**Hand-over after the customer visit: machine tending between two rows**

The customer runs machining centres on both sides of an aisle, and people carry round steel blanks to them all day. They want a six-axis robot arm that travels along the aisle on a floor track. A double gripper takes out the finished part and puts in the next blank in one visit. We expect to sell 150 sets a year.

**The work**
- Blanks and finished parts are 44 to 50 mm across, up to 5 kg each, and stand upright in the chuck.
- Chuck tops are 1,100 mm above the floor, up to 1,500 mm from the track's centre line, on both sides.
- The outermost machines stand 5,000 mm apart.
- Arm payload is 20 kg, gripper included. Travel speed is at least 1.2 m/s.
- Each part must sit on the chuck's stop although heights vary by 4 mm. More than 300 N damages the stop.
- No part may fall when the air fails, and no arm may sink when the power fails.

**The site**
- The floor strip is 1,050 mm wide and 8.5 m long, and up to 15 mm out of level.
- Their crane lifts 1,500 kg, and the set goes in as one piece.
- There is coolant mist and chips. They work two shifts, 4,000 hours a year, and want five years before an overhaul.
- EN ISO 10218-1 applies.

**What it must fit**
- Tools: flange ISO 9409-1-50-4-M6.
- Arm foot: four M16 screws on a 300 mm square, as on their pedestals.
- Our control cabinet at one end of the track: 200 V servo power with 5 V encoder lines, 24 V, and air at 6 bar.

**Our side**
We are a machine builder with our own foundry and workshop. No mill here takes the length of such a track, and our long grinder removes 0.5 mm at most. We cut gear teeth but cannot grind them.

Works cost should stay under €45,000 a set, without the cabinet.

## Design

**What the aisle asks of the arm**

The gripper's tips hang 390 mm below the wrist centre (100 to the flange, 290 of tool), so over a chuck top at 1,100 mm the wrist works at 1,490 mm. The J2 axis lies 944 mm above the floor and 150 mm ahead of J1. An upper arm of 790 mm and a forearm of 860 mm, set 150 mm above the elbow axis, stretch to 790 + 873 = 1,663 mm. With the jaws down that reaches √(1,663² − 546²) + 150 = 1,720 mm from J1.

J1 turns 340°, centred on the rack side. The missing 20° faces the chain side, so machines there are approached 10° askew, with the carriage 1,500 × tan 10° = 264 mm to one side. At the outer stations that can be the inner side, so 5,000 mm of travel is enough. I give 6,000 mm between the buffers and 5,600 mm between the overtravel flags.

**Moving 450 kg along six metres**

A ball screw is the first candidate. At 1.2 m/s and 40 mm lead it must turn at 1,800 rpm, but a 40 mm screw 6 m long starts to whip at about 150 rpm. A rack has no such limit and comes in lengths. A 12 N m motor, a 10:1 planetary gearbox and a 32-tooth module 2 pinion give 12 × 10 / 0.032 = 3,750 N, or about 3,400 N after losses. The motor's rotor acts like another 150 kg, so the estimated 450 kg accelerate at over 5 m/s².

Four size 30 ball blocks run on rails 410 mm apart. With the arm stretched sideways it tips with about 1,200 N m. The worst block, close to the arm, sees roughly 2.4 kN from that and 1.5 kN from weight, against a rating of 38.7 kN.

**A straight track without a long mill**

A machined bed is ruled out by our mills. The frame is welded instead, with beams of 100 × 200 × 5 mm tube on jack feet at most 1,200 mm apart. With 5.1 kN in mid-bay a beam sinks about 0.06 mm. A 10 mm wall would add 300 kg and use up the crane's reserve.

The finished frame may be 2 mm out either way. So the rail strips go on afterwards, clamped to one plane over packings of up to 4 mm, and are stitch-welded. The grinder then takes the 18 mm bar to 17.5 mm, which is all it can remove.

**Shoulder and elbow: torque against weight**

At full stretch J2 holds, by estimated masses, 9.81 × (51 × 0.4 + 26 × 0.8 + 21 × 1.3 + 20 × 1.9) = 1,045 N m. Its 145:1 cycloidal reducer is rated 1,225 N m, so no balancer is needed. The reserve of 180 N m equals only 14 kg at the forearm, which is why elbow, forearm, fork and wrist are A356 aluminium and not iron.

The upper arm carries the lugs that hit the J2 and J3 stops, so it is ductile iron. Base and turret add nothing to J2's load and are grey iron.

J3 needs 9.81 × (21 × 0.5 + 20 × 1.1) = 320 N m and has 475. With the arm stretched and the jaws down, J1 turns about 175 kg m², its motor's rotor included. Its 980 N m gives 5.6 rad/s², or about 0.6 s to 195°/s.

A J1 crash brings ½ × 175 × 3.4² = 1,010 J. A steel tongue on the base bends and takes it; at J2 and J3 aluminium tubes fold. The bent piece is then renewed.

**A slim wrist with its lines outside**

A hollow wrist would hide the tool lines, but four 6 mm tubes and four sensor leads need a passage through J6, and its motor would have to move aside onto gears. I keep motor and strain wave unit in line and clip the lines outside, with 370 mm free past J5 and 600 mm past J6.

J4 and J5 each have a drive of the same kind: a 400 W motor, a 28:42 spur pair and a 50:1 hypoid set. This gives 1.27 × 75 × 0.7 = 67 N m, and I rate it at 65. A 5 kg bar of 44 mm is 420 mm long and hangs far below the fingers. With level jaws and two such bars J5 needs about 9.81 × (9 × 0.2 + 10 × 0.48) = 65 N m, all that it has. J6 has 24 N m and needs about 4 when one part hangs 83 mm off its axis.

**Setting a part down softly**

Pressed down by the arm alone, a part 1,350 mm from the J2 axis could meet the stop with 1,225 / 1.35 = 900 N. So each gripper hangs on a compliance unit with 5 mm of stroke. Its spring gives 140 to 185 N, and gripper and part add about 80 N.

In the gripper a 50 mm piston drives a 45° wedge, and air and a spring close the jaws together. Each jaw gets (1,178 + 470) / 2 = 820 N before friction. I count on 430 N at the tip, to be tested. V lands centre bars of 42 to 52 mm.

**How 150 sets a year and €45,000 choose the processes**

- Castings are poured in sand, since 150 a year does not repay die-casting tools. They need draft and machining stock. Reducer seats are jig-ground.
- Frame plates up to 19 mm, riser, trough and lids are laser cut, and bent where needed. Thicker plates are flame cut.
- The six spur gears are hobbed last, in 42CrMo4 bought quenched and tempered, so nothing warps them afterwards and no teeth go out for grinding.
- Four covers are moulded in PC-ABS, with drafted sides. Their moulds are the hardest tooling to justify at this volume.
- Motors, reducers, hypoid sets, rails, racks and energy chain are bought.

**Leading cables past the moving joints**

Each line has its own lane in the energy chain and is clamped only at the two ends. Inside the arm the harness rises through J1 in an acetal-lined steel pipe. Its free 860 mm twist 170° each way, about 200° per metre. J6's leads cross J5 as a flat coil.

**Assembly and service**

The frame is welded, ground, drilled and painted, then takes rails, racks and carriage. Reducer, turret and base are joined on the bench and lifted onto the riser. Upper arm, elbow, forearm, wrist and tool follow, then harness, grease and covers. A pump greases the blocks and, through a felt pinion, the rack. Each joint motor can be reached by removing covers or the wrist parts in front of it.

**Check against the brief**

- Reach 1,500 mm, both sides: met, 1,720 mm, or 1,695 mm square to the track at 10° askew, and still about 1,530 mm there with the longest part lifted clear.
- Stations 5,000 mm apart: met, 5,600 mm between the flags.
- Speed 1.2 m/s: met, 1.34 m/s at 4,000 motor rpm.
- Payload 20 kg: met with the jaws down, as this work has them; 9 kg of tool and two 5 kg parts make 19 kg.
- Bars 44 to 50 mm: met, 42 to 52.
- Seating: 4 mm of height met, with 5 mm of stroke. The force is about 265 N plus seal friction, so the 300 N limit is to be tested.
- Air failure: met while the check valve holds the pressure, as 2 × 430 × 0.15 = 129 N then carry a part's 49 N. Missed if a hose tears: the spring leaves about 130 N at each tip, which at a friction of 0.15 holds some 4 kg, not 5. A pilot-operated check valve must go straight into each gripper's closing port, so that a torn hose can't empty the cylinder. Still to be worked out are the valve's room beside the jaw sensors' leads, a pilot tube that branches off the opening hose, and a way for service to let the air off. How long the seals then hold the air is to be tested. Once it has leaked away the spring is alone again, so it must be replaced by a stronger one that holds 5 kg.
- Power failure: every motor has a spring-applied brake; to be tested.
- Floor strip: met, 912 mm by 7.69 m, or 7.85 m when the chain's bend overhangs the trough at the far end.
- Floor 15 mm out: met, 18 mm. The anchor slots allow 14 mm up, and the trough brackets clear the floor by 4 mm.
- Crane 1,500 kg: not shown yet. I estimate about 1,350 kg with riser, plate, cables and lugs counted in full, but slings and shackles come on top, so the set must be weighed before its first lift. The eyes on the arm are for the arm alone, so four lifting lugs are screwed to pads on the beams, 4,380 mm apart along the track and 527 mm across it. By estimate the centre of gravity lies midway along when the arm is folded as drawn and J1 stands 110 mm past the middle, away from the cabinet; the trough draws it some 40 mm to the chain side. With the hook at least 3 m above the floor the slings pass the arm, and the set can't tip. If two lugs carry everything, the worst screw takes about 10 kN. The carriage is lashed to the frame for the lift, and is first moved along if the set doesn't hang level. The lift in one piece from these lugs is to be tested.
- Mist and chips: gaskets, seals and a membrane vent; to be tested.
- Five years: not shown for 20,000 working hours, and to be tested. The wrist's front pinion bearing is the weak one, at an estimated 6,600 hours of motion under 44 N m at 15 rpm. That is enough only if J4 and J5 each move for less than a third of the time. Their duty must be worked out before release, and a larger bearing fitted if it is higher. Level jaws with two parts exceed that load.
- EN ISO 10218-1: open. The risk assessment and the stop circuit's performance level must be worked out, and the stopping distances tested.
- Flange: met in screws, pin, 31.5 mm bore and rim. At the reducer's full 82 mm no tool that slips over the rim would go on, so the 8 mm next to the tool are turned down to 63 mm; screws and pin reach only 56 mm across, so there is room.
- Foot pattern and supplies: met, four M16 screws on a 300 mm square; 200 V motors, 5 V encoders, 24 V brakes and valves, air at 6 bar.
- Cost: not costed; a full costing against the €45,000 must come before release. Sand castings, welded tube, unground gears and bought drives serve it.

Programs must respect some limits. The part in the second gripper hangs 166 mm beside the chuck's middle, so a chuck wider than about 280 mm is in its way; the customer has yet to tell us his largest. The gripper bar meets the fork when J5 is bent 102° to 119°; at 1,500 mm reach it is bent about 75° over the chuck, and nearly 100° with the longest part lifted clear. Along the aisle the upper arm can hit the grease pump or a beam. At the very ends of J6 the tool lines bend tighter than they should and will wear sooner; J6's range must be cut or their arch reshaped.

The model below still lacks the grippers' check valves and stronger springs, and I don't release it without them.

design.py (build123d, millimetres) builds the pieces and their assembly, and ends with product, the parts list, where each made piece names the folder of its shop programs. Its other words: bodies: what moves as one, the first standing still; joins: how the copies of a body hold; joints: a tree, each at 0 in the pose drawn; stops: copies that meet at the end of a range; loops: pins that close a linkage; couples: gears, screws, belts and cables; springs: their two ends; order: each copy with the way it comes from, and how far; show: about six seconds of the product at work; stands: false if it is held, hung or bolted down; mounted: what a wall, door or bench holds; along: threaded on before the wire is fixed; yearly: how many are made in a year; spec: the ratings, loads, sizes and flows of such a product; drives: what moves each axis; tools: tool points with their payload; harnesses: wires and cables with their ends, holds and runs, cut to length; tolerances: datums, sizes and fits that matter, by piece. Part 1 of 6:

FILE: design.py
"""Six-axis 20 kg arm with a double gripper, on a rack-driven floor track."""

import math
from collections import defaultdict
from contextlib import contextmanager
from functools import cache
from typing import NamedTuple

from build123d import *


X, Y, Z = Vector(1, 0, 0), Vector(0, 1, 0), Vector(0, 0, 1)
AXES = {"x": X, "y": Y, "z": Z}
CUT = Mode.SUBTRACT

# ---------------------------------------------------------------- standard sizes
PITCH = {3: 0.5, 4: 0.7, 5: 0.8, 6: 1, 8: 1.25, 10: 1.5, 12: 1.75, 16: 2, 20: 2.5}
CORE = {3: 2.5, 4: 3.3, 5: 4.2, 6: 5, 8: 6.8, 10: 8.5, 12: 10.2, 16: 14, 20: 17.5}
CLEAR = {3: 3.4, 4: 4.5, 5: 5.5, 6: 6.6, 8: 9, 10: 11, 12: 13.5, 16: 18}
SINK = {4: 8, 5: 10, 6: 11, 8: 15, 10: 18, 12: 20, 16: 32}
CAP_HEAD = {3: 5.5, 4: 7, 5: 8.5, 6: 10, 8: 13, 10: 16, 12: 18, 16: 24}  # ISO 4762
CAP_KEY = {3: 2.5, 4: 3, 5: 4, 6: 5, 8: 6, 10: 8, 12: 10, 16: 14}
BUTTON = {3: (5.7, 1.65, 2), 4: (7.6, 2.2, 2.5), 5: (9.5, 2.75, 3), 6: (10.5, 3.3, 4)}  # ISO 7380: head, height, key
CLINCH_HOLE = 6.4  # for a self-clinching nut M5
LEAD = 0.5  # lead-in chamfer of seats and spigots
SPIGOT_PLAY, RING_RECESS, THIN_RECESS = 0.04, 1.6, 1.2  # recesses for O-rings of 2 and 1.5
SEAT_OVER = 0.02  # the middle of H7; seats too large for the boring head are jig-ground to it
SEAL_LEAD, SEAL_CONE = 2.2, 5  # DIN 3760: the 24 degree cone on a shaft that goes in against a lip
PIN_OVER, REAMED_UNDER = 0.01, 0.03  # dowel pins are m6; a hole that alone must keep its pin is reamed under size
REAMED_OVER = 0.02  # the holes of a piece that slips onto two dowels
THIN, TRAY, SHEET, STOUT, GUSSET_T, PLATE_T, PAD_T, JACK_T = 1.52, 2.28, 3.04, 4.76, 9.53, 12.7, 19.05, 25.4  # stock gauges
GASKET_T, GASKET_GAP, MEMBRANE_T = 1.5, 1, 3  # closed-cell foam, free and squeezed; rubber sheet
BOX_GASKET_T, BOX_GASKET_GAP = 3, 2  # the same foam under the edges of a folded box

# ---------------------------------------------------------------- track
TRACK_NEAR, TRACK_SPLICE, TRACK_FAR = -4265, -1810, 2935
SHORT, LONG = (TRACK_NEAR, TRACK_SPLICE), (TRACK_SPLICE, TRACK_FAR)  # the two lengths that are butt-welded into a beam
TRAVEL = (-3900, 2100)
BEAM_W, BEAM_H, BEAM_WALL, BEAM_R, BEAM_X, BEAM_Z = 100, 200, 5, 10, 188, 23
BEAM_IN, BEAM_OUT = BEAM_X - BEAM_W / 2, BEAM_X + BEAM_W / 2
# No mill here takes the frame's length and the grinder takes off 0.5, so packings stand in for planing stock. The frame is welded, stress-relieved
# and straightened without its strips. These are clamped face down on the grinder's table, the frame is set over them, and packings picked
# to fill the gap take up 2 either way of tube, bar, splice and twist. The stitch welds (50 in 200) then bow a bay by 0.1
STRIP_BAR, STRIP_T, PACKING_T, PACKING_LENGTH, PACKING_PITCH = 18, 17.5, 2, 595, 600
SEAT_Z = BEAM_Z + BEAM_H + PACKING_T + STRIP_T
BAY, CROSS_H = 1200, 180
CROSS_Y = [-465 + BAY * k for k in range(-3, 3)] + [2735]
ANCHOR_Y = [240 + BAY * k for k in range(-3, 2)] + [2400]
JACK_OUT, JACK_W, JACK_X, JACK_LENGTH = 107, 110, 69, 120
ANCHOR_W, ANCHOR_PITCH, ANCHOR_Z = 150, 86, 80
# The lifting lugs stand higher than the rail seats, so they are screwed on after grinding, to pads like the anchors' but higher up
HOIST_Y, HOIST_RISE, SHACKLE_Z, SHACKLE_D = [-2680, 1700], 75, 190, 22
RAIL_X, RAIL_W, RAIL_H, RAIL_PITCH, RAIL_HOLES, RAIL_FIRST = 205, 28, 26, 80, 89, -4176  # size 30 profile rail
BLOCK_H, BLOCK_Y = 45, (-140, 600)
RACK_MODULE, RACK_TEETH, RACK_SIZE, RACK_X, RACK_COUNT, PINION_TEETH = 2, 160, 24, 138, 7, 32
RACK_LENGTH = RACK_TEETH * RACK_MODULE * math.pi
DRIVE_X, DRIVE_Y = RACK_X - RACK_MODULE * PINION_TEETH / 2, 430
RACK_START = DRIVE_Y - 730 * RACK_MODULE * math.pi
FELT_TEETH, FELT_Y = 18, DRIVE_Y + 24 * RACK_MODULE * math.pi  # the pinion that greases the rack
STOP_Z, BUFFER_D, BUFFER_H = 265, 100, 100  # on the centre line; carriage and rotor bring 540 J, a drive that still pushes 240 J more
BRAKING_WAY = 200  # from an overtravel flag to the buffer; the carriage stops in 160
TROUGH_X, TROUGH_Z, TROUGH_W, TROUGH_H, TROUGH_LENGTH = -465, 45, 204, 80, 2400
TROUGH_Y = [-3780 + TROUGH_LENGTH * k for k in range(3)]  # the last carries the chain's bend with the carriage in the far buffer
TROUGH_SEATS, TROUGH_SCREW_X = (310, 1270), 90
COVER_W, COVER_Y = 162, (TROUGH_Y[0], -1830, 170)
CHAIN_W, CHAIN_H, CHAIN_SIDE, CHAIN_BAR, CHAIN_PITCH, CHAIN_R = 158, 78, 14, 6, 90, 180
CHAIN_FIXED_Y, CHAIN_TOW_Y, TOW_LUG, CHAIN_BAR_W, CHAIN_PEG_D, CHAIN_PLAY = 215, 345, 68, 26, 30, 0.5
ARCH = (2, 5, 7, 8.5, 8.5, 8, 7, 5.5, 4, 3, *[2.3] * 11, 10)
BEND_LINKS, LYING_LINKS = 5, 23  # the chain is still slack with the carriage in the near buffer
# The lines lie loose in the chain, each in a lane of its own between separators, and are clamped one by one at the two ends.
CHAIN_LINES = {"earth": 5, "user": 7, "air": 8, "arm power": 20, "arm signal": 15, "track power": 14, "track encoder": 7, "switch": 6.5}  # diameters, from the left
SEPARATOR_T, CHAIN_SCREW_X = 3.5, 48
CHAIN_Z = TROUGH_Z + TRAY + CHAIN_H / 2

# ---------------------------------------------------------------- carriage
CARRIAGE_W, CARRIAGE_FRONT, CARRIAGE_BACK, CARRIAGE_T = 470, -200, 660, 30.8
DECK_Z = SEAT_Z + BLOCK_H + CARRIAGE_T
RISER_W, RISER_H = 352, 101
RISER_PLATE_T, RISER_PROUD = 18.6, 0.3  # its plates are ground after welding, and stand so far over the walls
TOW_Y, TOW_W, TOW_Z, TOW_ENDS, POST_X = 360, 120, 545, (-548, -150), -228
PUMP_Y = 560
GEARBOX_H, GEARBOX_RATIO, GEARBOX_SHAFT = 150, 10, 32

# ---------------------------------------------------------------- arm
J2_HEIGHT, J2_AHEAD, UPPER_ARM, ELBOW_OFFSET, FOREARM, FLANGE_OUT = 525, 150, 790, 150, 860, 100
LEAN = 61
J2_CENTRE = (-J2_AHEAD, J2_HEIGHT)
J4_CENTRE = (0, ELBOW_OFFSET)
J1_RANGE = (-80, 260)  # 170 each way from the base's front, which faces +x
J2_RANGE = (LEAN - 100, LEAN + 160)
J3_RANGE = (LEAN - 85, LEAN + 175)
OVERRUN = 2  # J2 and J3 meet their stops so many degrees outside their ranges
# The stops of J1 to J3 take the arm at full speed, reach and load by yielding, and the piece that yields is renewed after a crash.
# J2 (640 J, and 160 from its weight) folds a tube by 21 at 38 kN, J3 (145 and 40 J) a thinner one by 11 at 17 kN.
# J1 (1010 J) bends a steel tongue by 36 degrees at 1620 N m, which is 28 kN on the pin; the pin stays on it to 50 degrees.
LUG_LENGTH, CRUSH_D, CRUSH_FLOOR, BUMPER_W, BUMPER_T, BUMPER_H = 38, 22, 3, 25, 2, 14
J1_STOP_R, J1_TONGUE, STOP_PIN_D, STOP_PIN_LENGTH, STOP_PIN_OUT = 145, 19, 25, 80, 26  # they meet 1.3 degrees outside J1's range
FOOT_W, FOOT_PITCH, FOOT_T, BASE_H, PANEL_X = 343, 300, 22, 222, -152
TURRET_UNDER, TURRET_SEAT, TURRET_DECK, TURRET_BACK = 293, 296, 350, -45
J1_MODULE, J1_PINION_TEETH, J1_WHEEL_TEETH, J1_GEAR_Z, J1_FACE = 1.5, 28, 100, 305, 15
J1_MOTOR_X = J1_MODULE * (J1_PINION_TEETH + J1_WHEEL_TEETH) / 2
PIPE_D, PIPE_BORE, PIPE_LENGTH, LINER_SEAT = 60, 52, 146, 53
J2_CASE_X, J3_CASE_X, ARM_PAD_X = -80, -95, -218
HOOD_MIDDLE, HOOD_KNEE, HOOD_END, HOOD_WALL, HOOD_EDGE = 125, 194, 245, 3.5, 16
COVER_WALL, COVER_FILLET, DRAFT = 3, 3, math.tan(math.radians(1))  # of the moulded covers
HOOD_SEAM = [(102, 340), (38, 520), (38, 586), (22, 607), (22, 660)]  # x, z
ARM_ROWS = [  # along the arm: outer x, inner x, half width, corner radius
    (10, -194, -110, 101, 22), (100, -208, -111, 97, 24), (200, -216, -113, 80, 24), (350, -216, -116, 70, 22), (550, -216, -122, 69, 22),
    (680, -216, -125, 77, 24), (780, -209, -125, 84, 26), (822, -188, -125, 77, 24), (850, -164, -125, 59, 16), (868, -144, -125, 34, 8)]
ARM_CORE_HOLES = (320, 480)
ARM_COVER = (170, 645, 49, 37)  # from, to, half width, height
ELBOW_HALF, ELBOW_FOOT, ELBOW_TOP, ELBOW_BACK, ELBOW_FACE, J4_CASING_D = 78, 30, 250, 85, -215, 210
ELBOW_WALL, ELBOW_DRUM_D, ELBOW_BOSS_X, ELBOW_BULKHEAD = 8, 176, 89, -105
ELBOW_ROWS = [  # the barrel round the J4 axis: y, left x, right x, half height, corner radius
    (-160, -69, 69, 69, 66), (-125, -79, 79, 81, 72), (-85, -86, 86, 90, 72), (-25, -88, 88, 93, 72), (35, -86, 86, 91, 70), (65, -81, 81, 86, 68), (ELBOW_BACK, -73, 73, 78, 64)]
ELBOW_NECK = [  # from the J3 drum up into the barrel: z, left x, right x, front y, back y, corner radius
    (ELBOW_FOOT + 2, -80, 76, -122, 79, 22), (60, -76, 75, -121, 71, 30), (90, -73, 73, -120, 71, 38), (125, -74, 74, -118, 77, 44)]
FOREARM_ROOT, FORK_BACK, FORK_THROAT = 614, 120, 100  # behind the wrist centre
FOREARM_ROWS = [  # behind the wrist centre: left x, right x, half height, corner radius
    (FORK_BACK, -104, 82, 66, 31), (158, -104, 81, 66, 31), (200, -93, 79, 65, 30), (350, -91, 68, 62, 30), (430, -72, 59, 58, 44), (500, -56, 55, 55, 52), (606, -55, 55, 55, 53)]
FOREARM_PAD_X, GEAR_FACE_X, TINE_FACE_X, WRIST_HALF, WRIST_TAIL, WRIST_NOSE = -96, -85, 62, 44, 88, -45
WRIST_MODULE, WRIST_PINION_TEETH, WRIST_WHEEL_TEETH, HYPOID_RATIO, HYPOID_OFFSET, HYPOID_LIFT = 1, 28, 42, 50, 18, 8.3
WRIST_CENTRES = WRIST_MODULE * (WRIST_PINION_TEETH + WRIST_WHEEL_TEETH) / 2
DRIVE_DEPTH, DRIVE_PLATE_T, DRIVE_NOSE_D, DRIVE_NOSE = 26, 10, 46, 56
CONE_BORE, CUP_D, CONE_W, CONE_FACES = 17, 40, 13.25, (-6, 53)  # two tapered roller bearings 30203 and their outer faces
PINION_KEY = (-19, -11, [(3.5, -2), (7.5, -2), (7.5, 2), (3.5, 2)])
J6_PLATE_T, J6_CASE_H, J6_RATIO, FLANGE_T, FLANGE_D = 11, 29, 50, 14, 82
RIM_D, RIM_H = 62.98, 8  # the flange's rim on the tool's side, 63 h8

# ---------------------------------------------------------------- tool
BAR_LENGTH, BAR_W, BAR_T, GRIPPER_X = 262, 96, 28, 83
UNIT_D, UNIT_H, UNIT_CAP_T, UNIT_SKIRT, UNIT_FLANGE_D, ADAPTER_T = 96, 62, 8.5, 44, 90, 22  # a compliance unit between the bar and each gripper
UNIT_STROKE, UNIT_FLOOR, UNIT_PILOT, UNIT_PILOT_H = 5, -26, 52, 11.5
UNIT_SPRING_D, UNIT_SPRING_WIRE, UNIT_SPRING_COILS, UNIT_SPRING_FREE, UNIT_SPRING_FITTED = 35, 3, 3, 43, 26  # 140 N out, 185 N pushed in
GRIPPER_W, GRIPPER_D, GRIPPER_H, GRIPPER_STEP = 146, 64, 55, 20
PISTON_D, CYLINDER_DEPTH, ROD_D, JAW_STROKE = 50, 21, 12, 8
PISTON_TOP, SPRING_D, SPRING_WIRE, SPRING_COILS, SPRING_FREE, SPRING_FITTED = -4.7, 38, 4.5, 4, 61, 36  # 690 N open, 470 N closed
JAW_TOP, JAW_LEDGE, JAW_W, JAW_NECK, JAW_PIN = -32, -46, 36, 24, (22, -41)
JAW_PIN_D, SLEEVE_D, SLEEVE_H = 6, 10, 6.6
FINGER_LENGTH, FINGER_T, LAND_X, LAND_RELIEF = 122, 28, 26, 4.5
VEE_W, VEE_DEPTH, VEE_ROOT = 22, 4, 6.5  # 140 degrees, for bars of 42 to 52; the flats beside it take 36 to 52
PORTS = [(-29, -5, -4), (29, -19, -17.6)]  # close, open: x, z, and z of the cross drilling
SENSOR_X, SENSOR_Z = (-3, 3), (-5, -5 - JAW_STROKE)  # open, closed
SLOT_D, SLOT_MOUTH, SLOT_AXIS, SLOT_LENGTH = 4.1, 3, 2.4, 46  # C-slots for round 4 mm sensors
RIB_W, RIB_OUT, RIB_PLAY = 10, 23.4, 0.04  # the wedge's guide rib


class Servo(NamedTuple):
    """An AC servo motor with brake: flange face on z = 0, shaft along +z, sockets on the +y side."""
    frame: float
    length: float
    pilot: float
    pitch: float  # half the side of the screw square
    screw: int
    flange: float
    shaft: float
    reach: float
    key: float


class Cycloid(NamedTuple):
    """A two-stage cycloidal reducer: the case's seat on z = 0, the output toward +z."""
    case: float
    height: float
    spigot: float
    spigot_length: float
    carrier: float
    output: float
    ratio: float


BIG_MOTOR = Servo(130, 215, 110, 51.3, 8, 12, 22, 45, 6)
ELBOW_MOTOR = Servo(90, 195, 80, 35.4, 6, 9, 14, 35, 5)
WRIST_MOTOR = Servo(60, 125, 50, 24.7, 5, 7, 14, 25, 5)
FLANGE_MOTOR = WRIST_MOTOR._replace(length=105, shaft=9, key=3)
MOTOR_SEALS, MOTOR_SEAL_Z = {WRIST_MOTOR: (20, 30, 5), FLANGE_MOTOR: (15, 25, 5)}, -2  # the oil seals in their noses, lip toward the gears
J1_RV = Cycloid(250, 72, 0, 0, 199, 77, 36.75)
J2_RV = Cycloid(222, 25, 186, 18, 160, 45, 145)
J3_RV = Cycloid(165, 25, 124, 15, 108, 40, 141)
J2_MOTOR_BACK, J3_MOTOR_BACK = 80, 60  # motor face behind the reducer's seat


# ================================================================ sketches and features
def spot(axis, level, u=0, v=0):
    """A point at a level along an axis; u and v are the other two coordinates in their usual order."""
    return Vector(*{"x": (level, u, v), "y": (u, level, v), "z": (u, v, level)}[axis])


def grid(axis, level, us, vs):
    return tuple(spot(axis, level, u, v) for u in us for v in vs)


def both(size):
    return (-size, size)


def polar(radius, angle):
    return (radius * math.cos(math.radians(angle)), radius * math.sin(math.radians(angle)))


def circle_of(axis, level, radius, count, start=0, centre=(0, 0)):
    return tuple(spot(axis, level, *centre) + spot(axis, 0, *polar(radius, start + 360 * k / count)) for k in range(count))


def rect(u0, u1, v0, v1, r=0):
    return [(u0, v0, r), (u1, v0, r), (u1, v1, r), (u0, v1, r)]


def centred(width, height, r=0):
    return rect(*both(width / 2), *both(height / 2), r)


def octagon(width, height, cut, r=0):
    u, v = width / 2, height / 2
    return [(u - cut, -v, r), (u, cut - v, r), (u, v - cut, r), (u - cut, v, r), (cut - u, v, r), (-u, v - cut, r), (-u, cut - v, r), (cut - u, -v, r)]


def radial(centre, angle, corners):
    """An outline given along a radius and anticlockwise across it."""
    return [(*map(sum, zip(centre, polar(c[0], angle), polar(c[1], angle + 90))), *c[2:]) for c in corners]


def hexagon(flats):
    return [polar(flats / math.sqrt(3), 60 * k) for k in range(6)]


def symmetric(upper):
    """An outline from its upper half."""
    return upper + [(c[0], -c[1], *c[2:]) for c in upper[::-1]]


def inset(corners, gap):
    """An anticlockwise outline moved inward."""
    moved = []
    for before, corner, after in zip(corners[-1:] + corners[:-1], corners, corners[1:] + corners[:1]):
        a, b, c = (Vector(*p[:2]) for p in (before, corner, after))
        n, m = Z.cross((b - a).normalized()), Z.cross((c - b).normalized())
        p = b + (n + m) * (gap / (1 + n.dot(m)))
        moved.append((p.X, p.Y, max(corner[2] - gap, 4) if corner[2:] and corner[2] else 0))
    return moved


def rounded_face(points, radii):
    """A flat face through points, each corner rounded to its radius."""
    corners = []
    for a, b, c, r in zip(points[-1:] + points[:-1], points, points[1:] + points[:1], radii):
        back, on = (a - b).normalized(), (c - b).normalized()
        half = math.radians(back.get_angle(on)) / 2
        corners.append((b + back * (r / math.tan(half)), b + (back + on).normalized() * (r / math.sin(half) - r), b + on * (r / math.tan(half))) if r else (b, None, b))
    edges = []
    for (start, middle, end), following in zip(corners, corners[1:] + corners[:1]):
        if middle is not None:
            edges.append(Edge.make_three_point_arc(start, middle, end))
        if (following[0] - end).length > 1e-6:
            edges.append(Edge.make_line(end, following[0]))
    return Face(Wire(edges))


def sketch(axis, level, corners):
    """A sketch square to an axis, from corners (u, v) or (u, v, radius)."""
    return rounded_face([spot(axis, level, *c[:2]) for c in corners], [c[2] if c[2:] else 0 for c in corners])


def pad(axis, start, end, corners, mode=Mode.ADD):
    extrude(sketch(axis, start, corners), end - start, dir=AXES[axis], mode=mode)


def disc(at, normal, d):
    return Face(Wire.make_circle(d / 2, Plane(at, z_dir=normal)))


def rod(axis, start, end, d, centre=(0, 0), mode=Mode.ADD):
    extrude(disc(spot(axis, start, *centre), AXES[axis], d), end - start, dir=AXES[axis], mode=mode)


def turned(profile, axis="z", centre=(0, 0), mode=Mode.ADD):
    """Revolves a profile of (radius, level) or (radius, level, corner radius)."""
    section = rounded_face([spot(axis, c[1], centre[0] + c[0], centre[1]) for c in profile], [c[2] if c[2:] else 0 for c in profile])
    revolve(section, Axis(spot(axis, 0, *centre), AXES[axis]), mode=mode)


def taper(axis, sections, mode=Mode.ADD):
    """A ruled loft through (level, corners)."""
    loft([sketch(axis, level, corners) for level, corners in sections], ruled=True, mode=mode)


def domed(axis, outline, steps, radius):
    """A drafted solid through (level, inset of the outline); both edges of the bevel at its end are rounded."""
    with BuildPart() as dome:
        taper(axis, [(level, inset(outline, gap)) for level, gap in steps])
        fillet([edge for edge in dome.edges() for level, _ in steps[-2:] if abs(edge.center().dot(AXES[axis]) - level) < 0.01], radius)
    return dome.part


def flowing(rows, wall=0, span=None, mode=Mode.ADD, count=17):
    """A smooth loft along y through rows (y, x0, x1, half height, corner radius), on curves that never overshoot them."""
    rates = [[(v - u) / (b[0] - a[0]) for u, v in zip(a, b)] for a, b in zip(rows, rows[1:])]
    slopes = [rates[0], *([2 * p * q / (p + q) if p * q > 0 else 0 for p, q in zip(a, b)] for a, b in zip(rates, rates[1:])), rates[-1]]
    first, last = span or (rows[0][0], rows[-1][0])
    sections = []
    for i in range(count):
        y = first + (last - first) * i / (count - 1)
        k = max(j for j in range(len(rows) - 1) if rows[j][0] <= y)
        h = rows[k + 1][0] - rows[k][0]
        t = (y - rows[k][0]) / h
        _, x0, x1, half, r = [(1 + 2 * t) * (1 - t) ** 2 * a + t * (1 - t) ** 2 * h * p + t * t * (3 - 2 * t) * b + t * t * (t - 1) * h * q
                              for a, b, p, q in zip(rows[k], rows[k + 1], slopes[k], slopes[k + 1])]
        sections.append(sketch("y", y, rect(x0 + wall, x1 - wall, *both(half - wall), r - wall)))
    loft(sections, mode=mode)


def frame_at(at, z_dir, x_dir=None):
    return Plane(at, x_dir=x_dir, z_dir=z_dir).location


def point_in(place, point):
    return (place * Pos(point)).position


def way_in(place, way):
    return point_in(place, Vector(way)) - place.position


class Holes(NamedTuple):
    """Round cuts from points on a face that looks along out. kind: drill, through, flat, ream, bore, seat, tap or tap through."""
    points: tuple
    out: Vector
    d: float
    depth: float
    kind: str = "through"
    lead: float = 0

    def profile(self):
        r = self.d / 2
        mouth = [(0, 0), (r + self.lead, 0), (r, -self.lead)] if self.lead else [(0, 0), (r, 0)]
        if self.kind == "tap":
            core, floor = CORE[self.d] / 2, self.depth + 2 * PITCH[self.d]
            return mouth + [(r, -self.depth), (core, -self.depth), (core, -floor), (0, -floor - 0.36 * core)]
        return mouth + [(r, -self.depth), (0, -self.depth - 0.6 * r * (self.kind == "drill"))]


class Pocket(NamedTuple):
    """A milled recess in a face that looks along side x axis."""
    axis: str
    side: int
    level: float
    corners: list
    depth: float

    @property
    def out(self):
        return AXES[self.axis] * self.side


def bore(at, out, d, depth):
    return Holes((Vector(at),), out, d, depth, "bore")


def seat(at, out, d, depth, lead=LEAD):
    return Holes((Vector(at),), out, d, depth, "seat", lead)


def removed_by(cut):
    if isinstance(cut, Pocket):
        return [Solid.extrude(sketch(cut.axis, cut.level, cut.corners), cut.out * -cut.depth)]
    hole = Solid.revolve(sketch("y", 0, cut.profile()), 360, Axis.Z)
    return [frame_at(p, cut.out) * hole for p in cut.points]


def machine(cuts):
    """Takes holes and pockets out of the part that is being built."""
    if cuts:
        add([solid for cut in cuts for solid in removed_by(cut)], mode=CUT)


class Bolts(NamedTuple):
    """A pattern of screws. points lie on the outer face, grip runs from there to the tapped face, sink is the counterbore's depth."""
    points: tuple
    out: Vector
    size: int
    length: float
    grip: float
    sink: float = 0
    head: str = "Cap"

    def below(self, depth):
        return tuple(p - self.out * depth for p in self.points)

    def moved(self, place):
        return self._replace(points=tuple(point_in(place, p) for p in self.points), out=way_in(place, self.out))

    def only(self, part):
        return self._replace(points=self.points[part])

    @property
    def thread(self):
        return self.length + self.sink - self.grip + 1.5 * PITCH[self.size]

    def clear(self, start=0, end=None):
        """The holes in a clamped piece that lies from start to end under the outer face."""
        sunk = [Holes(self.points, self.out, SINK[self.size], self.sink, "flat")] if self.sink > start else []
        start = max(start, self.sink)
        return sunk + [Holes(self.below(start), self.out, CLEAR[self.size], (end or self.grip) - start)]

    def tapped(self, through=0):
        return [Holes(self.below(self.grip), self.out, self.size, through or self.thread, "tap through" if through else "tap")]

    def threads(self):
        return [{"male": False, "d": self.size, "pitch": PITCH[self.size], "from": a, "to": b} for a, b in zip(self.below(self.grip), self.below(self.grip + self.thread))]

    def flat(self, axis="z"):
        """The clearance holes as (u, v, d) on a sheet that lies square to the axis."""
        return [(*(c for c, name in zip(p, "xyz") if name != axis), CLEAR[self.size]) for p in self.points]


class Flange(NamedTuple):
    """Legs (angle, flat length) bent from the edge start-end of an anticlockwise outline. holes: (along the edge, up the last leg, d)."""
    start: tuple
    end: tuple
    legs: list
    holes: list = ()
    wider: float = 0  # at each side, past the first bend: it closes a box's corner


class Sheet(NamedTuple):
    """A cut and bent sheet, underside on z = 0; bends have an inner radius of 1.25 thicknesses."""
    t: float
    corners: list
    holes: list = ()
    windows: list = ()
    flanges: list = ()
    cuts: list = ()  # drilled after bending

    @property
    def radius(self):
        return 1.25 * self.t


def bent(t):
    """The room that a square bend takes, outside."""
    return 2.25 * t


def folded(sheet):
    with BuildPart() as part:
        pad("z", 0, sheet.t, sheet.corners)
        for window in sheet.windows:
            pad("z", 0, sheet.t, window, CUT)
        for u, v, d in sheet.holes:
            rod("z", 0, sheet.t, d, (u, v), CUT)
        for flange in sheet.flanges:
            edge = Vector(*flange.end) - Vector(*flange.start)
            along = edge.normalized()
            root, up = Vector(*flange.start), Z
            for leg, (angle, length) in enumerate(flange.legs):
                hinge = Axis(root + up * (sheet.t + sheet.radius if angle > 0 else -sheet.radius), along * -math.copysign(1, angle))
                narrow, section = (rounded_face([a, b, b + up * sheet.t, a + up * sheet.t], [0] * 4) for a, b in ((root - along * w, root + edge + along * w) for w in (0, flange.wider)))
                revolve(section if leg else narrow, hinge, abs(angle))
                turn = Axis((0, 0, 0), hinge.direction)
                foot, up = hinge.position + (root - hinge.position).rotate(turn, abs(angle)), up.rotate(turn, abs(angle))
                extrude(section.rotate(hinge, abs(angle)), length, dir=along.cross(up))
                root = foot + along.cross(up) * length
            for s, rise, d in flange.holes:
                extrude(disc(foot + along * s + along.cross(up) * rise, up, d), sheet.t, dir=up, mode=CUT)
        machine(sheet.cuts)
    return part.part


def channel(t, width, length, legs, holes=(), cuts=()):
    """A sheet from y = 0 to length, with like legs on both long edges."""
    half = width / 2 - bent(t)
    return Sheet(t, rect(-half, half, 0, length), holes, cuts=cuts, flanges=[Flange((half, 0), (half, length), legs), Flange((-half, length), (-half, 0), legs)])


class Gear(NamedTuple):
    """Involute spur teeth, 20 degrees, one tooth on +x."""
    module: float
    teeth: int
    start: float
    end: float

    @property
    def tip(self):
        return self.module * (self.teeth / 2 + 1)

    @property
    def backlash(self):
        return 0.05 * self.module


def cut_teeth(gear):
    pitch, pressure = gear.module * gear.teeth / 2, math.radians(20)
    base, root = pitch * math.cos(pressure), pitch - 1.25 * gear.module

    def half_gap(r):
        roll = math.acos(min(base / r, 1))
        return math.degrees(math.pi / (2 * gear.teeth) + gear.backlash / (2 * pitch) + math.tan(roll) - roll - math.tan(pressure) + pressure)

    radii = (max(base, root), pitch, gear.tip + 0.2)
    left, right = ([Vector(*polar(r, side * half_gap(r)), gear.start) for r in radii] for side in (1, -1))
    edges = [Edge.make_three_point_arc(*left), Edge.make_line(left[2], right[2]), Edge.make_three_point_arc(*right[::-1])]
    floor = [right[0], *(Vector(*polar(root, side * half_gap(root)), gear.start) for side in (-1, 1) if root < base), left[0]]
    gap = Face(Wire(edges + [Edge.make_line(a, b) for a, b in zip(floor, floor[1:])]))
    extrude([gap.rotate(Axis.Z, 360 * (k + 0.5) / gear.teeth) for k in range(gear.teeth)], gear.end - gear.start, dir=Z, mode=CUT)


class Keyway(NamedTuple):
    """DIN 6885, on +x."""
    width: float
    top: float
    start: float
    end: float


def cut_keyway(keyway):
    pad("z", keyway.start, keyway.end, rect(0, keyway.top, *both(keyway.width / 2)), CUT)


class Clip(NamedTuple):
    """A P-clip: its screw stands at a point of a face that looks along out; the bundle lies beside it, on the side out x along."""
    at: tuple
    out: Vector
    along: Vector
    d: int

    @property
    def place(self):
        return frame_at(self.at, self.out, self.along)

    @property
    def centre(self):
        return point_in(self.place, (0, self.d / 2 + 8, self.d / 2 + 1.5))

    @property
    def bolts(self):
        return Bolts((Vector(self.at) + self.out * 3,), self.out, 5, 10, 3, head="Button")


class Lug(NamedTuple):
    """A stop lug on the upper arm's inner face, at an angle and a radius from a joint's axis, with a capped crush tube on each flank at x."""
    centre: tuple
    angle: float
    radius: float
    x: float
    half: float
    tube_length: float
    tube_wall: float

    @property
    def face(self):
        """From the lug's middle to where a bumper strikes."""
        return self.half + self.tube_length + BUMPER_T

    @property
    def tube_profile(self):
        r, hole = CRUSH_D / 2, CLEAR[5] / 2
        return [(hole, 0), (r, 0), (r, self.tube_length - 2), (r - LEAD, self.tube_length), (r - self.tube_wall, self.tube_length), (r - self.tube_wall, CRUSH_FLOOR), (hole, CRUSH_FLOOR)]

    @property
    def span(self):
        return (self.radius - LUG_LENGTH / 2, self.radius + LUG_LENGTH / 2)

    @property
    def outline(self):
        return radial(self.centre, self.angle, rect(*self.span, *both(self.half), 3))

    @property
    def flanks(self):
        middles = radial(self.centre, self.angle, [(self.radius, across) for across in both(self.half)])
        return [frame_at((self.x, *p), (0, *polar(side, self.angle + 90)), (0, *polar(1, self.angle))) for p, side in zip(middles, both(1))]

    def stop(self, side, thickness):
        """What a bumper meets, along and across the lug's radius."""
        return rect(*self.span, side * self.face, side * (self.face + thickness), 3)

    def ends(self, travel):
        """Side and angle of the lug against each stop, seen from the link that carries the stops."""
        return [(side, 90 - LEAN + self.angle + end + side * OVERRUN) for side, end in zip(both(1), travel)]


J2_LUG, J3_LUG = Lug((0, 0), 18, 142, -94, 15, 38, 3), Lug((UPPER_ARM, 0), 180, 112, -108, 11, 22, 1.5)


def motor_bolts(motor, length, under=0):
    """Screws through a motor's flange, in the motor's frame."""
    return Bolts(grid("z", -motor.flange, both(motor.pitch), both(motor.pitch)), -Z, motor.screw, length, motor.flange + under)


def sealed_seat(at, out, d, depth, lead=0):
    """A recess that squeezes a 2 mm O-ring by a fifth, and the pilot bore under it."""
    return [bore(at, out, round(d) + 5, RING_RECESS), seat(at - out * RING_RECESS, out, d, depth - RING_RECESS, lead)]


def motor_seat(motor, place, depth):
    return sealed_seat(place.position, way_in(place, -Z), motor.pilot, depth)


# ================================================================ frames
CARRIAGE = Pos(0, 0, DECK_Z)
ARM = Pos(0, 0, DECK_Z + RISER_H)
UPPER = ARM * Pos(0, *J2_CENTRE) * Rot(90 - LEAN, 0, 0)
ELBOW = Pos(point_in(UPPER, (0, UPPER_ARM, 0)))
WRIST = ELBOW * Pos(0, -FOREARM, ELBOW_OFFSET)
TOOL = WRIST * Pos(0, 0, -FLANGE_OUT)
UNITS = [TOOL * Pos(x, 0, -BAR_T) for x in both(GRIPPER_X)]
GRIPPERS = [at * Pos(0, 0, -UNIT_H - ADAPTER_T) for at in UNITS]
HALF_TURN = Rot(0, 0, 180)

GEARBOX_AT = frame_at((DRIVE_X, DRIVE_Y, PLATE_T), -Z, X)  # on the carriage
TRACK_MOTOR_AT = Pos(0, 0, -GEARBOX_H) * Rot(0, 0, 90)  # on the gearbox
PANEL_AT = frame_at((PANEL_X - SHEET, 0, 0), X, Y)  # on the base
J1_RV_AT = frame_at((0, 0, TURRET_SEAT), -Z, X)  # on the turret
J1_MOTOR_AT = frame_at((J1_MOTOR_X, 0, TURRET_DECK), -Z, Y)
J2_RV_AT = frame_at((J2_CASE_X, *J2_CENTRE), -X, -Y)
J2_MOTOR_AT = J2_RV_AT * Pos(0, 0, -J2_MOTOR_BACK)
J2_OUTPUT_AT = frame_at((J2_CASE_X, 0, 0), -X, -Y)  # on the upper arm
J3_OUTPUT_AT = frame_at((J3_CASE_X, UPPER_ARM, 0), -X, -Y)
J3_RV_AT = frame_at((J3_CASE_X, 0, 0), -X, -Y)  # on the elbow
J3_MOTOR_AT = J3_RV_AT * Pos(0, 0, -J3_MOTOR_BACK)
J4_AT = frame_at((0, ELBOW_FACE, ELBOW_OFFSET), Y, X)
J4_RING_Z, J4_RING_T, J5_RING_Z, J5_RING_T, J5_RING_DISH = 50, 14, 60, 4.7, 3  # the J5 ring is dished over its bearing
J4_DRIVE_AT = frame_at((HYPOID_OFFSET, ELBOW_FACE + J4_RING_Z + J4_RING_T + HYPOID_LIFT, ELBOW_FOOT), Z, -X)
J5_AT = frame_at((0, 0, 0), -X, Z)  # at the wrist centre
TRUNNION_AT = frame_at((0, 0, 0), X, Z)
J5_DRIVE_AT = frame_at((-J5_RING_Z - J5_RING_T - HYPOID_LIFT, FORK_BACK, HYPOID_OFFSET), -Y, X)
J6_AT = frame_at((0, 0, WRIST_NOSE), -Z, Y)
DRIVE_MOTOR_AT = Pos(WRIST_CENTRES, 0, -DRIVE_DEPTH - DRIVE_PLATE_T)  # on a wrist drive
BOARD_AT = Pos(0, -73, ELBOW_TOP + 10)


# ================================================================ standard parts
@cache
def make_cap_screw(size, length):
    r, head = size / 2, CAP_HEAD[size] / 2
    with BuildPart() as screw:
        turned([(0, -length), (r - 0.5, -length), (r, 0.5 - length), (r, 0), (head, 0), (head, 0.9 * size), (head - 0.09 * size, size), (0, size)])
        pad("z", 0.45 * size, size, hexagon(CAP_KEY[size]), CUT)
    return screw.part


@cache
def make_button_screw(size, length):
    (head, height, key), r = BUTTON[size], size / 2
    with BuildPart() as screw:
        turned([(0, -length), (r - 0.5, -length), (r, 0.5 - length), (r, 0), (head / 2, 0), (head / 2, 0.15 * height), (0.42 * head, 0.5 * height), (0.21 * head, height), (0, height)])
        pad("z", 0.4 * height, height, hexagon(key), CUT)
    return screw.part


@cache
def make_flange_screw(length):  # DIN 6921 M16
    with BuildPart() as screw:
        turned([(0, -length), (7.4, -length), (8, 0.6 - length), (8, 0), (17.5, 0), (17.5, 2.4), (10, 5.5), (0, 5.5)])
        pad("z", 0, 14.4, hexagon(21))
    return screw.part


@cache
def make_jack_screw():  # ISO 4017 M20
    with BuildPart() as screw:
        turned([(0, -JACK_LENGTH), (9.4, -JACK_LENGTH), (10, 0.6 - JACK_LENGTH), (10, 0), (0, 0)])
        pad("z", 0, 12.5, hexagon(30))
        turned([(15, 12.5), (18, 10.3), (18, 12.5)], mode=CUT)
    return screw.part


@cache
def make_nut(size, flats, height):
    with BuildPart() as nut:
        pad("z", 0, height, hexagon(flats))
        rod("z", 0, height, size, mode=CUT)
    return nut.part


@cache
def make_clinch_nut():
    with BuildPart() as nut:
        turned([(2.5, -0.9), (CLINCH_HOLE / 2, -0.9), (CLINCH_HOLE / 2, 0), (4.35, 0), (4.35, 2), (2.5, 2)])
    return nut.part


@cache
def make_ring(inside, outside, height):
    """Washers and bearing rings."""
    with BuildPart() as ring:
        turned(rect(inside / 2, outside / 2, 0, height))
    return ring.part


@cache
def make_bearing_ring(inside, outside, width, outer):
    track, ridge = (inside + outside) / 4 + (0.05 if outer else 0), (outside - inside) / 10
    rim = (outside if outer else inside) / 2
    with BuildPart() as ring:
        turned([(rim, 0), (track, 0), (track, width / 2 - ridge), (track + ridge, width / 2), (track, width / 2 + ridge), (track, width), (rim, width)])
    return ring.part


@cache
def make_key():  # DIN 6885 B
    with BuildPart() as key:
        pad("z", *PINION_KEY)
    return key.part


@cache
def make_pin(d, length, over=PIN_OVER):
    with BuildPart() as pin:
        rod("z", 0, length, d + over)
        chamfer(pin.edges().filter_by(GeomType.CIRCLE), d / 10)
    return pin.part


@cache
def make_set_screw(size, length):
    with BuildPart() as screw:
        turned([(0, -length), (0.38 * size, -length), (size / 2, 0.12 * size - length), (size / 2, 0), (0, 0)])
        pad("z", -length / 2, 0, hexagon(size / 2), CUT)
    return screw.part


@cache
def make_o_ring(inside, cord):
    with BuildPart() as ring:
        Torus((inside + cord) / 2, cord / 2)
    return ring.part


@cache
def make_lip_seal(shaft, outside, width):
    r, rim = shaft / 2, outside / 2
    with BuildPart() as seal:
        turned([(r + 0.8, 0), (rim, 0), (rim, width), (rim - 1, width), (rim - 1, 1.2), (r + 1.6, 1.2), (r + 1.2, 0.85 * width), (r, 0.85 * width), (r, 0.6 * width)])
    return seal.part


@cache
def make_clip(d):
    centre = (d / 2 + 8, d / 2 + 1.5)
    with BuildPart() as clip:
        rod("x", -7, 7, d + 3, centre)
        pad("z", 0, 3, [(-7, -6, 4), (7, -6, 4), (7, centre[0] + 2), (-7, centre[0] + 2)])
        rod("x", -7, 7, d, centre, CUT)
        rod("z", 0, 3, CLEAR[5], mode=CUT)
    return clip.part


@cache
def make_grease_nipple():  # DIN 71412 A, M6
    with BuildPart() as nipple:
        turned([(0, -5.5), (3, -5.5), (3, 4), (2.2, 6), (3.25, 8, 1.5), (2, 10), (0, 10)])
        pad("z", 0, 3.5, hexagon(7))
    return nipple.part


@cache
def make_eye_bolt():  # DIN 580 M10
    with BuildPart() as bolt:
        turned([(0, -17), (5, -17), (5, 0), (12.5, 0), (12.5, 3), (8, 8), (0, 8)])
        with Locations(frame_at((0, 0, 23), X)):
            Torus(17.5, 5)
    return bolt.part


# ================================================================ track frame
RAIL_BOLTS = Bolts(grid("z", RAIL_H, [0], [RAIL_FIRST + RAIL_PITCH * k for k in range(RAIL_HOLES)]), Z, 8, 25, RAIL_H, 12)
RAILS = [Pos(x, 0, SEAT_Z) for x in both(RAIL_X)]
RACK_BOLTS = Bolts(grid("z", RACK_SIZE, [14], [RACK_LENGTH * (k + 0.5) / 8 for k in range(8)]), Z, 6, 25, RACK_SIZE, 7)
RACKS = [Pos(RACK_X, RACK_START + RACK_LENGTH * k, SEAT_Z) for k in range(RACK_COUNT)]
RACK_DOWELS = grid("z", 0, [14], (RACK_LENGTH / 8, RACK_LENGTH * 7 / 8))
# The rack side's rail is clamped against a row of dowels while it is screwed down; the other is set parallel from the carriage
RAIL_DOWELS = grid("z", SEAT_Z, [RAIL_X - RAIL_W / 2 - 3], [p.Y + RAIL_PITCH / 2 for p in RAIL_BOLTS.points[1::5]])
STOPS = [frame_at((0, CARRIAGE_FRONT + TRAVEL[0] - BUFFER_H, 0), -Y, X), frame_at((0, CARRIAGE_BACK + TRAVEL[1] + BUFFER_H, 0), Y, -X)]
SWITCH_AT = Pos(-156, 230, -CARRIAGE_T)  # under the carriage
FLAG_BOLTS = Bolts(grid("z", PLATE_T, [0], both(60)), Z, 5, 16, PLATE_T, 6)
FLAG_LENGTH = BRAKING_WAY + BUFFER_H
FLAGS = [Pos(SWITCH_AT.position.X, SWITCH_AT.position.Y + y, SEAT_Z) for y in (TRAVEL[0] + BRAKING_WAY - FLAG_LENGTH / 2, TRAVEL[1] - BRAKING_WAY + FLAG_LENGTH / 2)]
FRAME_EARTH_BOLT = Bolts((Vector(-226, TRACK_NEAR + 22, SEAT_Z + 1.6),), Z, 6, 12, 1.6)  # on the bare rail seat
ANCHOR_BOLTS = Bolts(grid("x", PAD_T + PLATE_T, both(ANCHOR_PITCH / 2), [ANCHOR_Z]), X, 16, 30, PLATE_T, head="Flange")  # the flanges bridge the slots
TROUGHS = [Pos(TROUGH_X, y, TROUGH_Z) for y in TROUGH_Y]
TROUGH_BOLTS = Bolts(grid("z", TRAY, both(TROUGH_SCREW_X), TROUGH_SEATS), Z, 5, 16, TRAY + SHEET, head="Button")
BRACKET_LIP = 20  # from the bracket's bend to its holes
BRACKETS = [frame_at((0, y + seat_y - BRACKET_LIP - 1.25 * SHEET, 0), -Y, X) for y in TROUGH_Y for seat_y in TROUGH_SEATS]
BRACKET_BOLTS = Bolts(grid("x", -BEAM_OUT - SHEET, [y + seat_y for y in TROUGH_Y for seat_y in TROUGH_SEATS], (55, 105)), -X, 5, 10, SHEET)
SPARE_TAPS = grid("x", -BEAM_OUT, [y + dy for y in CROSS_Y for dy in both(15)], (168, 198))  # over each jack foot, for the user's brackets


def beside_beams(ys, side):
    """Places on the outer face of the left (-1) or right (1) beam, with +x pointing away from it."""
    return [Pos(side * BEAM_OUT, y, 0) * Rot(0, 0, 90 - 90 * side) for y in ys]


def within(span, cuts):
    """The holes that fall on one length of the track."""
    cuts = [cut._replace(points=tuple(p for p in cut.points if span[0] < p.Y < span[1])) for cut in cuts]
    return [cut for cut in cuts if cut.points]

def beam_cuts(side, span):
    own = Pos(BEAM_X, 0, -BEAM_Z - BEAM_H / 2)
    spare = Holes(tuple(point_in(own, p) for p in SPARE_TAPS), -X, 6, BEAM_WALL, "tap through")
    return within(span, [*BRACKET_BOLTS.moved(own).tapped(BEAM_WALL), spare]) if side < 0 else []


@cache
def make_beam(side, span):
    with BuildPart() as beam:
        pad("y", *span, centred(BEAM_W, BEAM_H, BEAM_R))
        pad("y", *span, centred(BEAM_W - 2 * BEAM_WALL, BEAM_H - 2 * BEAM_WALL, BEAM_R - BEAM_WALL), CUT)
        machine(beam_cuts(side, span))
    return beam.part


@cache
def make_cross_member():
    with BuildPart() as member:
        pad("x", *both(BEAM_IN), centred(BEAM_W, CROSS_H, BEAM_R))
        pad("x", *both(BEAM_IN), centred(BEAM_W - 2 * BEAM_WALL, CROSS_H - 2 * BEAM_WALL, BEAM_R - BEAM_WALL), CUT)
        machine(CROSS_VENT)
    return member.part


CROSS_VENT = [Holes((Vector(0, 0, -CROSS_H / 2),), -Z, 6, BEAM_WALL)]


def strip_cuts(side, span):
    own = Pos(-side * BEAM_X, 0, -SEAT_Z)
    cuts = RAIL_BOLTS.moved(own * RAILS[side > 0]).tapped()
    if side > 0:
        cuts += [cut for at in RACKS for cut in RACK_BOLTS.moved(own * at).tapped()]
        cuts += [Holes(tuple(point_in(own * at, p) for at in RACKS for p in RACK_DOWELS) + tuple(point_in(own, p) for p in RAIL_DOWELS), Z, 6, STRIP_T, "ream")]
    else:
        cuts += [cut for at in FLAGS for cut in FLAG_BOLTS.moved(own * at).tapped()]
        cuts += FRAME_EARTH_BOLT.moved(own).tapped()
    return within(span, cuts)


@cache
def make_rail_strip(side, span):
    with BuildPart() as strip:
        pad("y", *span, rect(*both(BEAM_W / 2), -STRIP_T, 0))
        machine(strip_cuts(side, span))
    return strip.part


@cache
def make_packing():
    with BuildPart() as packing:
        pad("y", *both(PACKING_LENGTH / 2), centred(BEAM_W - 2 * BEAM_R, PACKING_T))
    return packing.part


BEAM_CAP = Sheet(STOUT, centred(BEAM_W - 6, BEAM_H - 6, 8), [(0, -80, 6)])
JACK_GUSSET = Sheet(GUSSET_T, [(0, BEAM_Z), (JACK_OUT, BEAM_Z), (JACK_OUT, 76), (30, 125), (0, 125)])
JACK_PAD = Sheet(JACK_T, rect(0, JACK_OUT, *both(JACK_W / 2)), cuts=[Holes((Vector(JACK_X, 0, JACK_T),), Z, 20, JACK_T, "tap through")])
ANCHOR_PAD = Sheet(PAD_T, rect(*both(ANCHOR_W / 2 + 5), 36, 135, 5), cuts=ANCHOR_BOLTS.moved(Plane.YZ.location.inverse()).tapped(PAD_T))
ANCHOR_UPRIGHT = Sheet(PLATE_T, [(-ANCHOR_W / 2, PLATE_T), (ANCHOR_W / 2, PLATE_T), (ANCHOR_W / 2, 130, 12), (-ANCHOR_W / 2, 130, 12)],
                       windows=[rect(y - 9, y + 9, ANCHOR_Z - 22, ANCHOR_Z + 22, 8.5) for y in both(ANCHOR_PITCH / 2)])
ANCHOR_FOOT = Sheet(PLATE_T, symmetric([(86, ANCHOR_W / 2, 14), (0, ANCHOR_W / 2)]), [(56, y, 20) for y in both(ANCHOR_PITCH / 2)])
ANCHOR_RIB = Sheet(GUSSET_T, [(PLATE_T, PLATE_T), (82, PLATE_T), (82, 24), (24, 122), (PLATE_T, 122)])
LIFTING_LUG = Sheet(PLATE_T, [(-ANCHOR_W / 2, 50, 8), (ANCHOR_W / 2, 50, 8), (ANCHOR_W / 2, 112, 12), (28, SHACKLE_Z + 28, 20), (-28, SHACKLE_Z + 28, 20), (-ANCHOR_W / 2, 112, 12)],
                    [(0, SHACKLE_Z, SHACKLE_D), *((y, ANCHOR_Z, CLEAR[16]) for y in both(ANCHOR_PITCH / 2))])
SWITCH_FLAG = Sheet(PLATE_T, centred(24, FLAG_LENGTH, 3), cuts=FLAG_BOLTS.clear())


@cache
def make_beam_cap():
    return folded(BEAM_CAP)


@cache
def make_jack_gusset():
    return folded(JACK_GUSSET)


@cache
def make_jack_pad():
    return folded(JACK_PAD)


@cache
def make_anchor_pad():
    return folded(ANCHOR_PAD)


@cache
def make_anchor_upright():
    return folded(ANCHOR_UPRIGHT)


@cache
def make_anchor_foot():
    return folded(ANCHOR_FOOT)


@cache
def make_anchor_rib():
    return folded(ANCHOR_RIB)


@cache
def make_lifting_lug():
    return folded(LIFTING_LUG)


@cache
def make_switch_flag():
    return folded(SWITCH_FLAG)


def rail_section(play):
    wide, waist = RAIL_W / 2 + play, 10.25 + play
    right = [(wide, 0), (wide, 11.7), (waist, 15), (waist, 17.7), (wide, 20.8), (wide, 24.7 + play), (wide - 1.3, RAIL_H + play)]
    return right + [(-x, z) for x, z in right[::-1]]


@cache
def make_rail():
    with BuildPart() as rail:
        pad("y", RAIL_FIRST - RAIL_PITCH / 2, RAIL_FIRST + RAIL_PITCH * (RAIL_HOLES - 0.5), rail_section(0))
        machine(RAIL_BOLTS.clear())
    return rail.part


BLOCK_BOLTS = Bolts(grid("z", BLOCK_H + CARRIAGE_T, both(20), both(20)), Z, 8, 30, CARRIAGE_T, 10.5)
BLOCKS = [rail * Pos(0, y, 0) * Rot(0, 0, 180 * (y > 0)) for rail in RAILS for y in BLOCK_Y]
BLOCK_INLET = (0, -72, 46)


@cache
def make_runner_block():
    with BuildPart() as block:
        pad("y", -35, 35, rect(-30, 30, 6, BLOCK_H))
        pad("y", -48.7, 48.7, rect(-29, 29, 6, BLOCK_H - 2))  # end caps with wipers
        rod("y", BLOCK_INLET[1], -48.7, 7, (0, 36))  # grease elbow
        rod("z", 31, BLOCK_INLET[2], 9, BLOCK_INLET[:2])
        pad("y", -50, 50, rail_section(0.1), CUT)
        machine(BLOCK_BOLTS.tapped())
    return block.part


@cache
def make_rack():
    """Pitch line on x = 0, teeth toward -x; both ends lie in the middle of a gap, so that lengths butt together."""
    step, slope = RACK_MODULE * math.pi, math.tan(math.radians(20))
    gap = symmetric([(1.25 * RACK_MODULE, step / 4 - 1.25 * RACK_MODULE * slope), (-RACK_MODULE, step / 4 + RACK_MODULE * slope)])
    with BuildPart() as rack:
        pad("z", 0, RACK_SIZE, rect(-RACK_MODULE, RACK_SIZE - RACK_MODULE, 0.1, RACK_LENGTH - 0.1))
        machine([*RACK_BOLTS.clear(), Holes(RACK_DOWELS, -Z, 6, RACK_SIZE)])
        extrude([sketch("z", 0, [(x, y + step * k) for x, y in gap]) for k in range(RACK_TEETH + 1)], RACK_SIZE, dir=Z, mode=CUT)
    return rack.part


STOP_BLOCK = Sheet(JACK_T, [(-BEAM_IN, 130), (BEAM_IN, 130), (BEAM_IN, SEAT_Z - 4), (45, STOP_Z + 55, 15), (-45, STOP_Z + 55, 15), (-BEAM_IN, SEAT_Z - 4)],
                   cuts=[Holes((Vector(0, STOP_Z, JACK_T),), Z, 12, JACK_T, "tap through")])


@cache
def make_stop_block():  # welded in between the beams
    return folded(STOP_BLOCK)


@cache
def make_buffer():
    with BuildPart() as buffer:
        turned([(0, -20), (6, -20), (6, 0), (BUFFER_D / 2, 0), (BUFFER_D / 2, BUFFER_H, 8), (0, BUFFER_H)])
    return buffer.part


# ================================================================ trough and energy chain
BRACKET_ROOT, BRACKET_SHELF = -BEAM_OUT - bent(SHEET), TROUGH_Z - bent(SHEET)
TROUGH_LEFT, TROUGH_RIGHT = TROUGH_X - TROUGH_W / 2, TROUGH_X + TROUGH_W / 2
BRACKET_FOOT, BRACKET_TOP = 4, 125
BRACKET_SLOPE = ((BRACKET_ROOT - 14, BRACKET_TOP), (TROUGH_RIGHT + 8, 52))
BRACKET_RIM = (BRACKET_SLOPE[0], tuple(a + 0.8 * (b - a) for a, b in zip(*BRACKET_SLOPE)))  # it ends where the shelf lies in the flat
TROUGH_BRACKET = Sheet(
    SHEET, [(TROUGH_LEFT, BRACKET_FOOT), (BRACKET_ROOT, BRACKET_FOOT), (BRACKET_ROOT, BRACKET_TOP), *BRACKET_SLOPE,
            (TROUGH_RIGHT + 8, BRACKET_SHELF - 3), (TROUGH_RIGHT, BRACKET_SHELF - 3), (TROUGH_RIGHT, BRACKET_SHELF), (TROUGH_LEFT, BRACKET_SHELF)],
    flanges=[Flange((BRACKET_ROOT, BRACKET_FOOT), (BRACKET_ROOT, BRACKET_TOP), [(-90, 32)], [(p.Z - BRACKET_FOOT, BRACKET_LIP, CLEAR[5]) for p in BRACKET_BOLTS.points[:2]]),
             Flange((TROUGH_RIGHT, BRACKET_SHELF), (TROUGH_LEFT, BRACKET_SHELF), [(-90, 32)], [(TROUGH_W / 2 + x, BRACKET_LIP, CLEAR[5]) for x in both(TROUGH_SCREW_X)]),
             Flange(*BRACKET_RIM, [(90, 28)], [(78, 16, 12)])])
TROUGH = channel(TRAY, TROUGH_W, TROUGH_LENGTH - 1, [(90, TROUGH_H - bent(TRAY))], TROUGH_BOLTS.flat())


def trough_cover(k):
    """A hat section over the fixed cables; the chain's upper run glides on it."""
    holes = TROUGH_BOLTS.moved(Pos(0, TROUGH_Y[k] - COVER_Y[k], 2 * TRAY - TROUGH_H)).clear(end=TRAY)
    return channel(TRAY, COVER_W, COVER_Y[k + 1] - COVER_Y[k] - 1, [(-90, TROUGH_H - TRAY - 2 * bent(TRAY)), (90, 12.5)], cuts=holes)


@cache
def make_trough_bracket():
    return folded(TROUGH_BRACKET)


@cache
def make_trough():
    return folded(TROUGH)


@cache
def make_trough_cover(k):
    return folded(trough_cover(k))


def chain_pins():
    """The chain's pivots, from the tow arm over the arch and round the bend to the fixed end."""
    turn = 2 * math.degrees(math.atan(CHAIN_PITCH / 2 / CHAIN_R))
    pins = [Vector(TROUGH_X, CHAIN_TOW_Y + TOW_LUG, TOW_Z + CHAIN_H / 2)]
    for fall in (*ARCH, *(ARCH[-1] + turn * (k + 1) for k in range(BEND_LINKS))):
        pins.append(pins[-1] + Vector(0, *polar(CHAIN_PITCH, -fall)))
    drop = pins[-1].Z - CHAIN_Z
    landing = pins[-1] - Vector(0, math.sqrt(CHAIN_PITCH ** 2 - drop ** 2), drop)
    return pins + [landing - Y * CHAIN_PITCH * k for k in range(LYING_LINKS)]


def chain_lanes():
    """Each line's lane as its middle and width; the room that is left is shared evenly."""
    inner = CHAIN_W - 2 * CHAIN_SIDE
    play = (inner + SEPARATOR_T - sum(CHAIN_LINES.values())) / len(CHAIN_LINES) - SEPARATOR_T
    lanes, left = {}, -inner / 2
    for name, d in CHAIN_LINES.items():
        lanes[name] = (left + (d + play) / 2, d + play)
        left += d + play + SEPARATOR_T
    return lanes


LANES, CHAIN_PINS = chain_lanes(), chain_pins()
LINKS = [Pos(a) * Rot(math.degrees(math.atan2(b.Z - a.Z, b.Y - a.Y)), 0, 0) for a, b in zip(CHAIN_PINS, CHAIN_PINS[1:])]
HEEL, HEEL_Z = range(len(LINKS) - LYING_LINKS - 2, len(LINKS) - LYING_LINKS), TROUGH_Z + TROUGH_H + 6  # the two links that are rising out of the trough
CHAIN_CLAMPS = [Pos(TROUGH_X, CHAIN_FIXED_Y, CHAIN_Z), Pos(TROUGH_X, CHAIN_TOW_Y, TOW_Z + CHAIN_H / 2)]
CHAIN_FIXED_BOLTS = Bolts(grid("z", TROUGH_Z + TRAY + CHAIN_BAR, [TROUGH_X + x for x in both(CHAIN_SCREW_X)], [CHAIN_FIXED_Y]), Z, 6, 20, CHAIN_BAR + TRAY)
CHAIN_TOW_BOLTS = Bolts(grid("z", TOW_Z + CHAIN_BAR, [TROUGH_X + x for x in both(CHAIN_SCREW_X)], [CHAIN_TOW_Y]), Z, 6, 20, CHAIN_BAR + SHEET)
TROUGH = TROUGH._replace(holes=TROUGH.holes + CHAIN_FIXED_BOLTS.moved(TROUGHS[1].inverse()).flat())


def link_sides(start, end, eye=None, peg=None):
    """Both side plates from y = start to end. Round a pivot half their thickness is left: the outer half at an eye, the inner at a peg."""
    outer, lap, inner, r = CHAIN_W / 2, (CHAIN_W - CHAIN_SIDE) / 2, CHAIN_W / 2 - CHAIN_SIDE, CHAIN_H / 2
    with BuildPart() as sides:
        pad("x", inner, outer, rect(start, end, -r, r))
        for y, kept, lapped in ((eye, (lap, outer), (inner, lap)), (peg, (inner, lap), (lap, outer))):
            if y is not None:
                rod("x", *kept, CHAIN_H - CHAIN_PLAY, (y, 0))
                rod("x", *lapped, CHAIN_H + 2 * CHAIN_PLAY, (y, 0), CUT)
                pad("x", *lapped, rect(y - 12, y + 12, -r, r), CUT)  # room for the next link in the bend
        if eye is not None:
            rod("x", lap, outer, CHAIN_PEG_D + CHAIN_PLAY / 5, (eye, 0), CUT)
        if peg is not None:
            rod("x", lap, outer - 2, CHAIN_PEG_D, (peg, 0))
        mirror(about=Plane.YZ)
    return sides.part


def cross_bars(y):
    for z in (-CHAIN_H / 2, CHAIN_H / 2 - CHAIN_BAR):
        pad("x", *both(CHAIN_W / 2 - CHAIN_SIDE), rect(y - CHAIN_BAR_W / 2, y + CHAIN_BAR_W / 2, z, z + CHAIN_BAR))


@cache
def make_chain_link(divided):
    """Eye on the origin, peg one pitch along y. Every second link has separators."""
    with BuildPart() as link:
        cross_bars(CHAIN_PITCH / 2)
        add(link_sides(0, CHAIN_PITCH, 0, CHAIN_PITCH))
        for x, width in list(LANES.values())[:-1] * divided:
            pad("x", x + width / 2, x + width / 2 + SEPARATOR_T, rect(CHAIN_PITCH / 2 - 8, CHAIN_PITCH / 2 + 8, *both(CHAIN_H / 2 - CHAIN_BAR)))
    return link.part
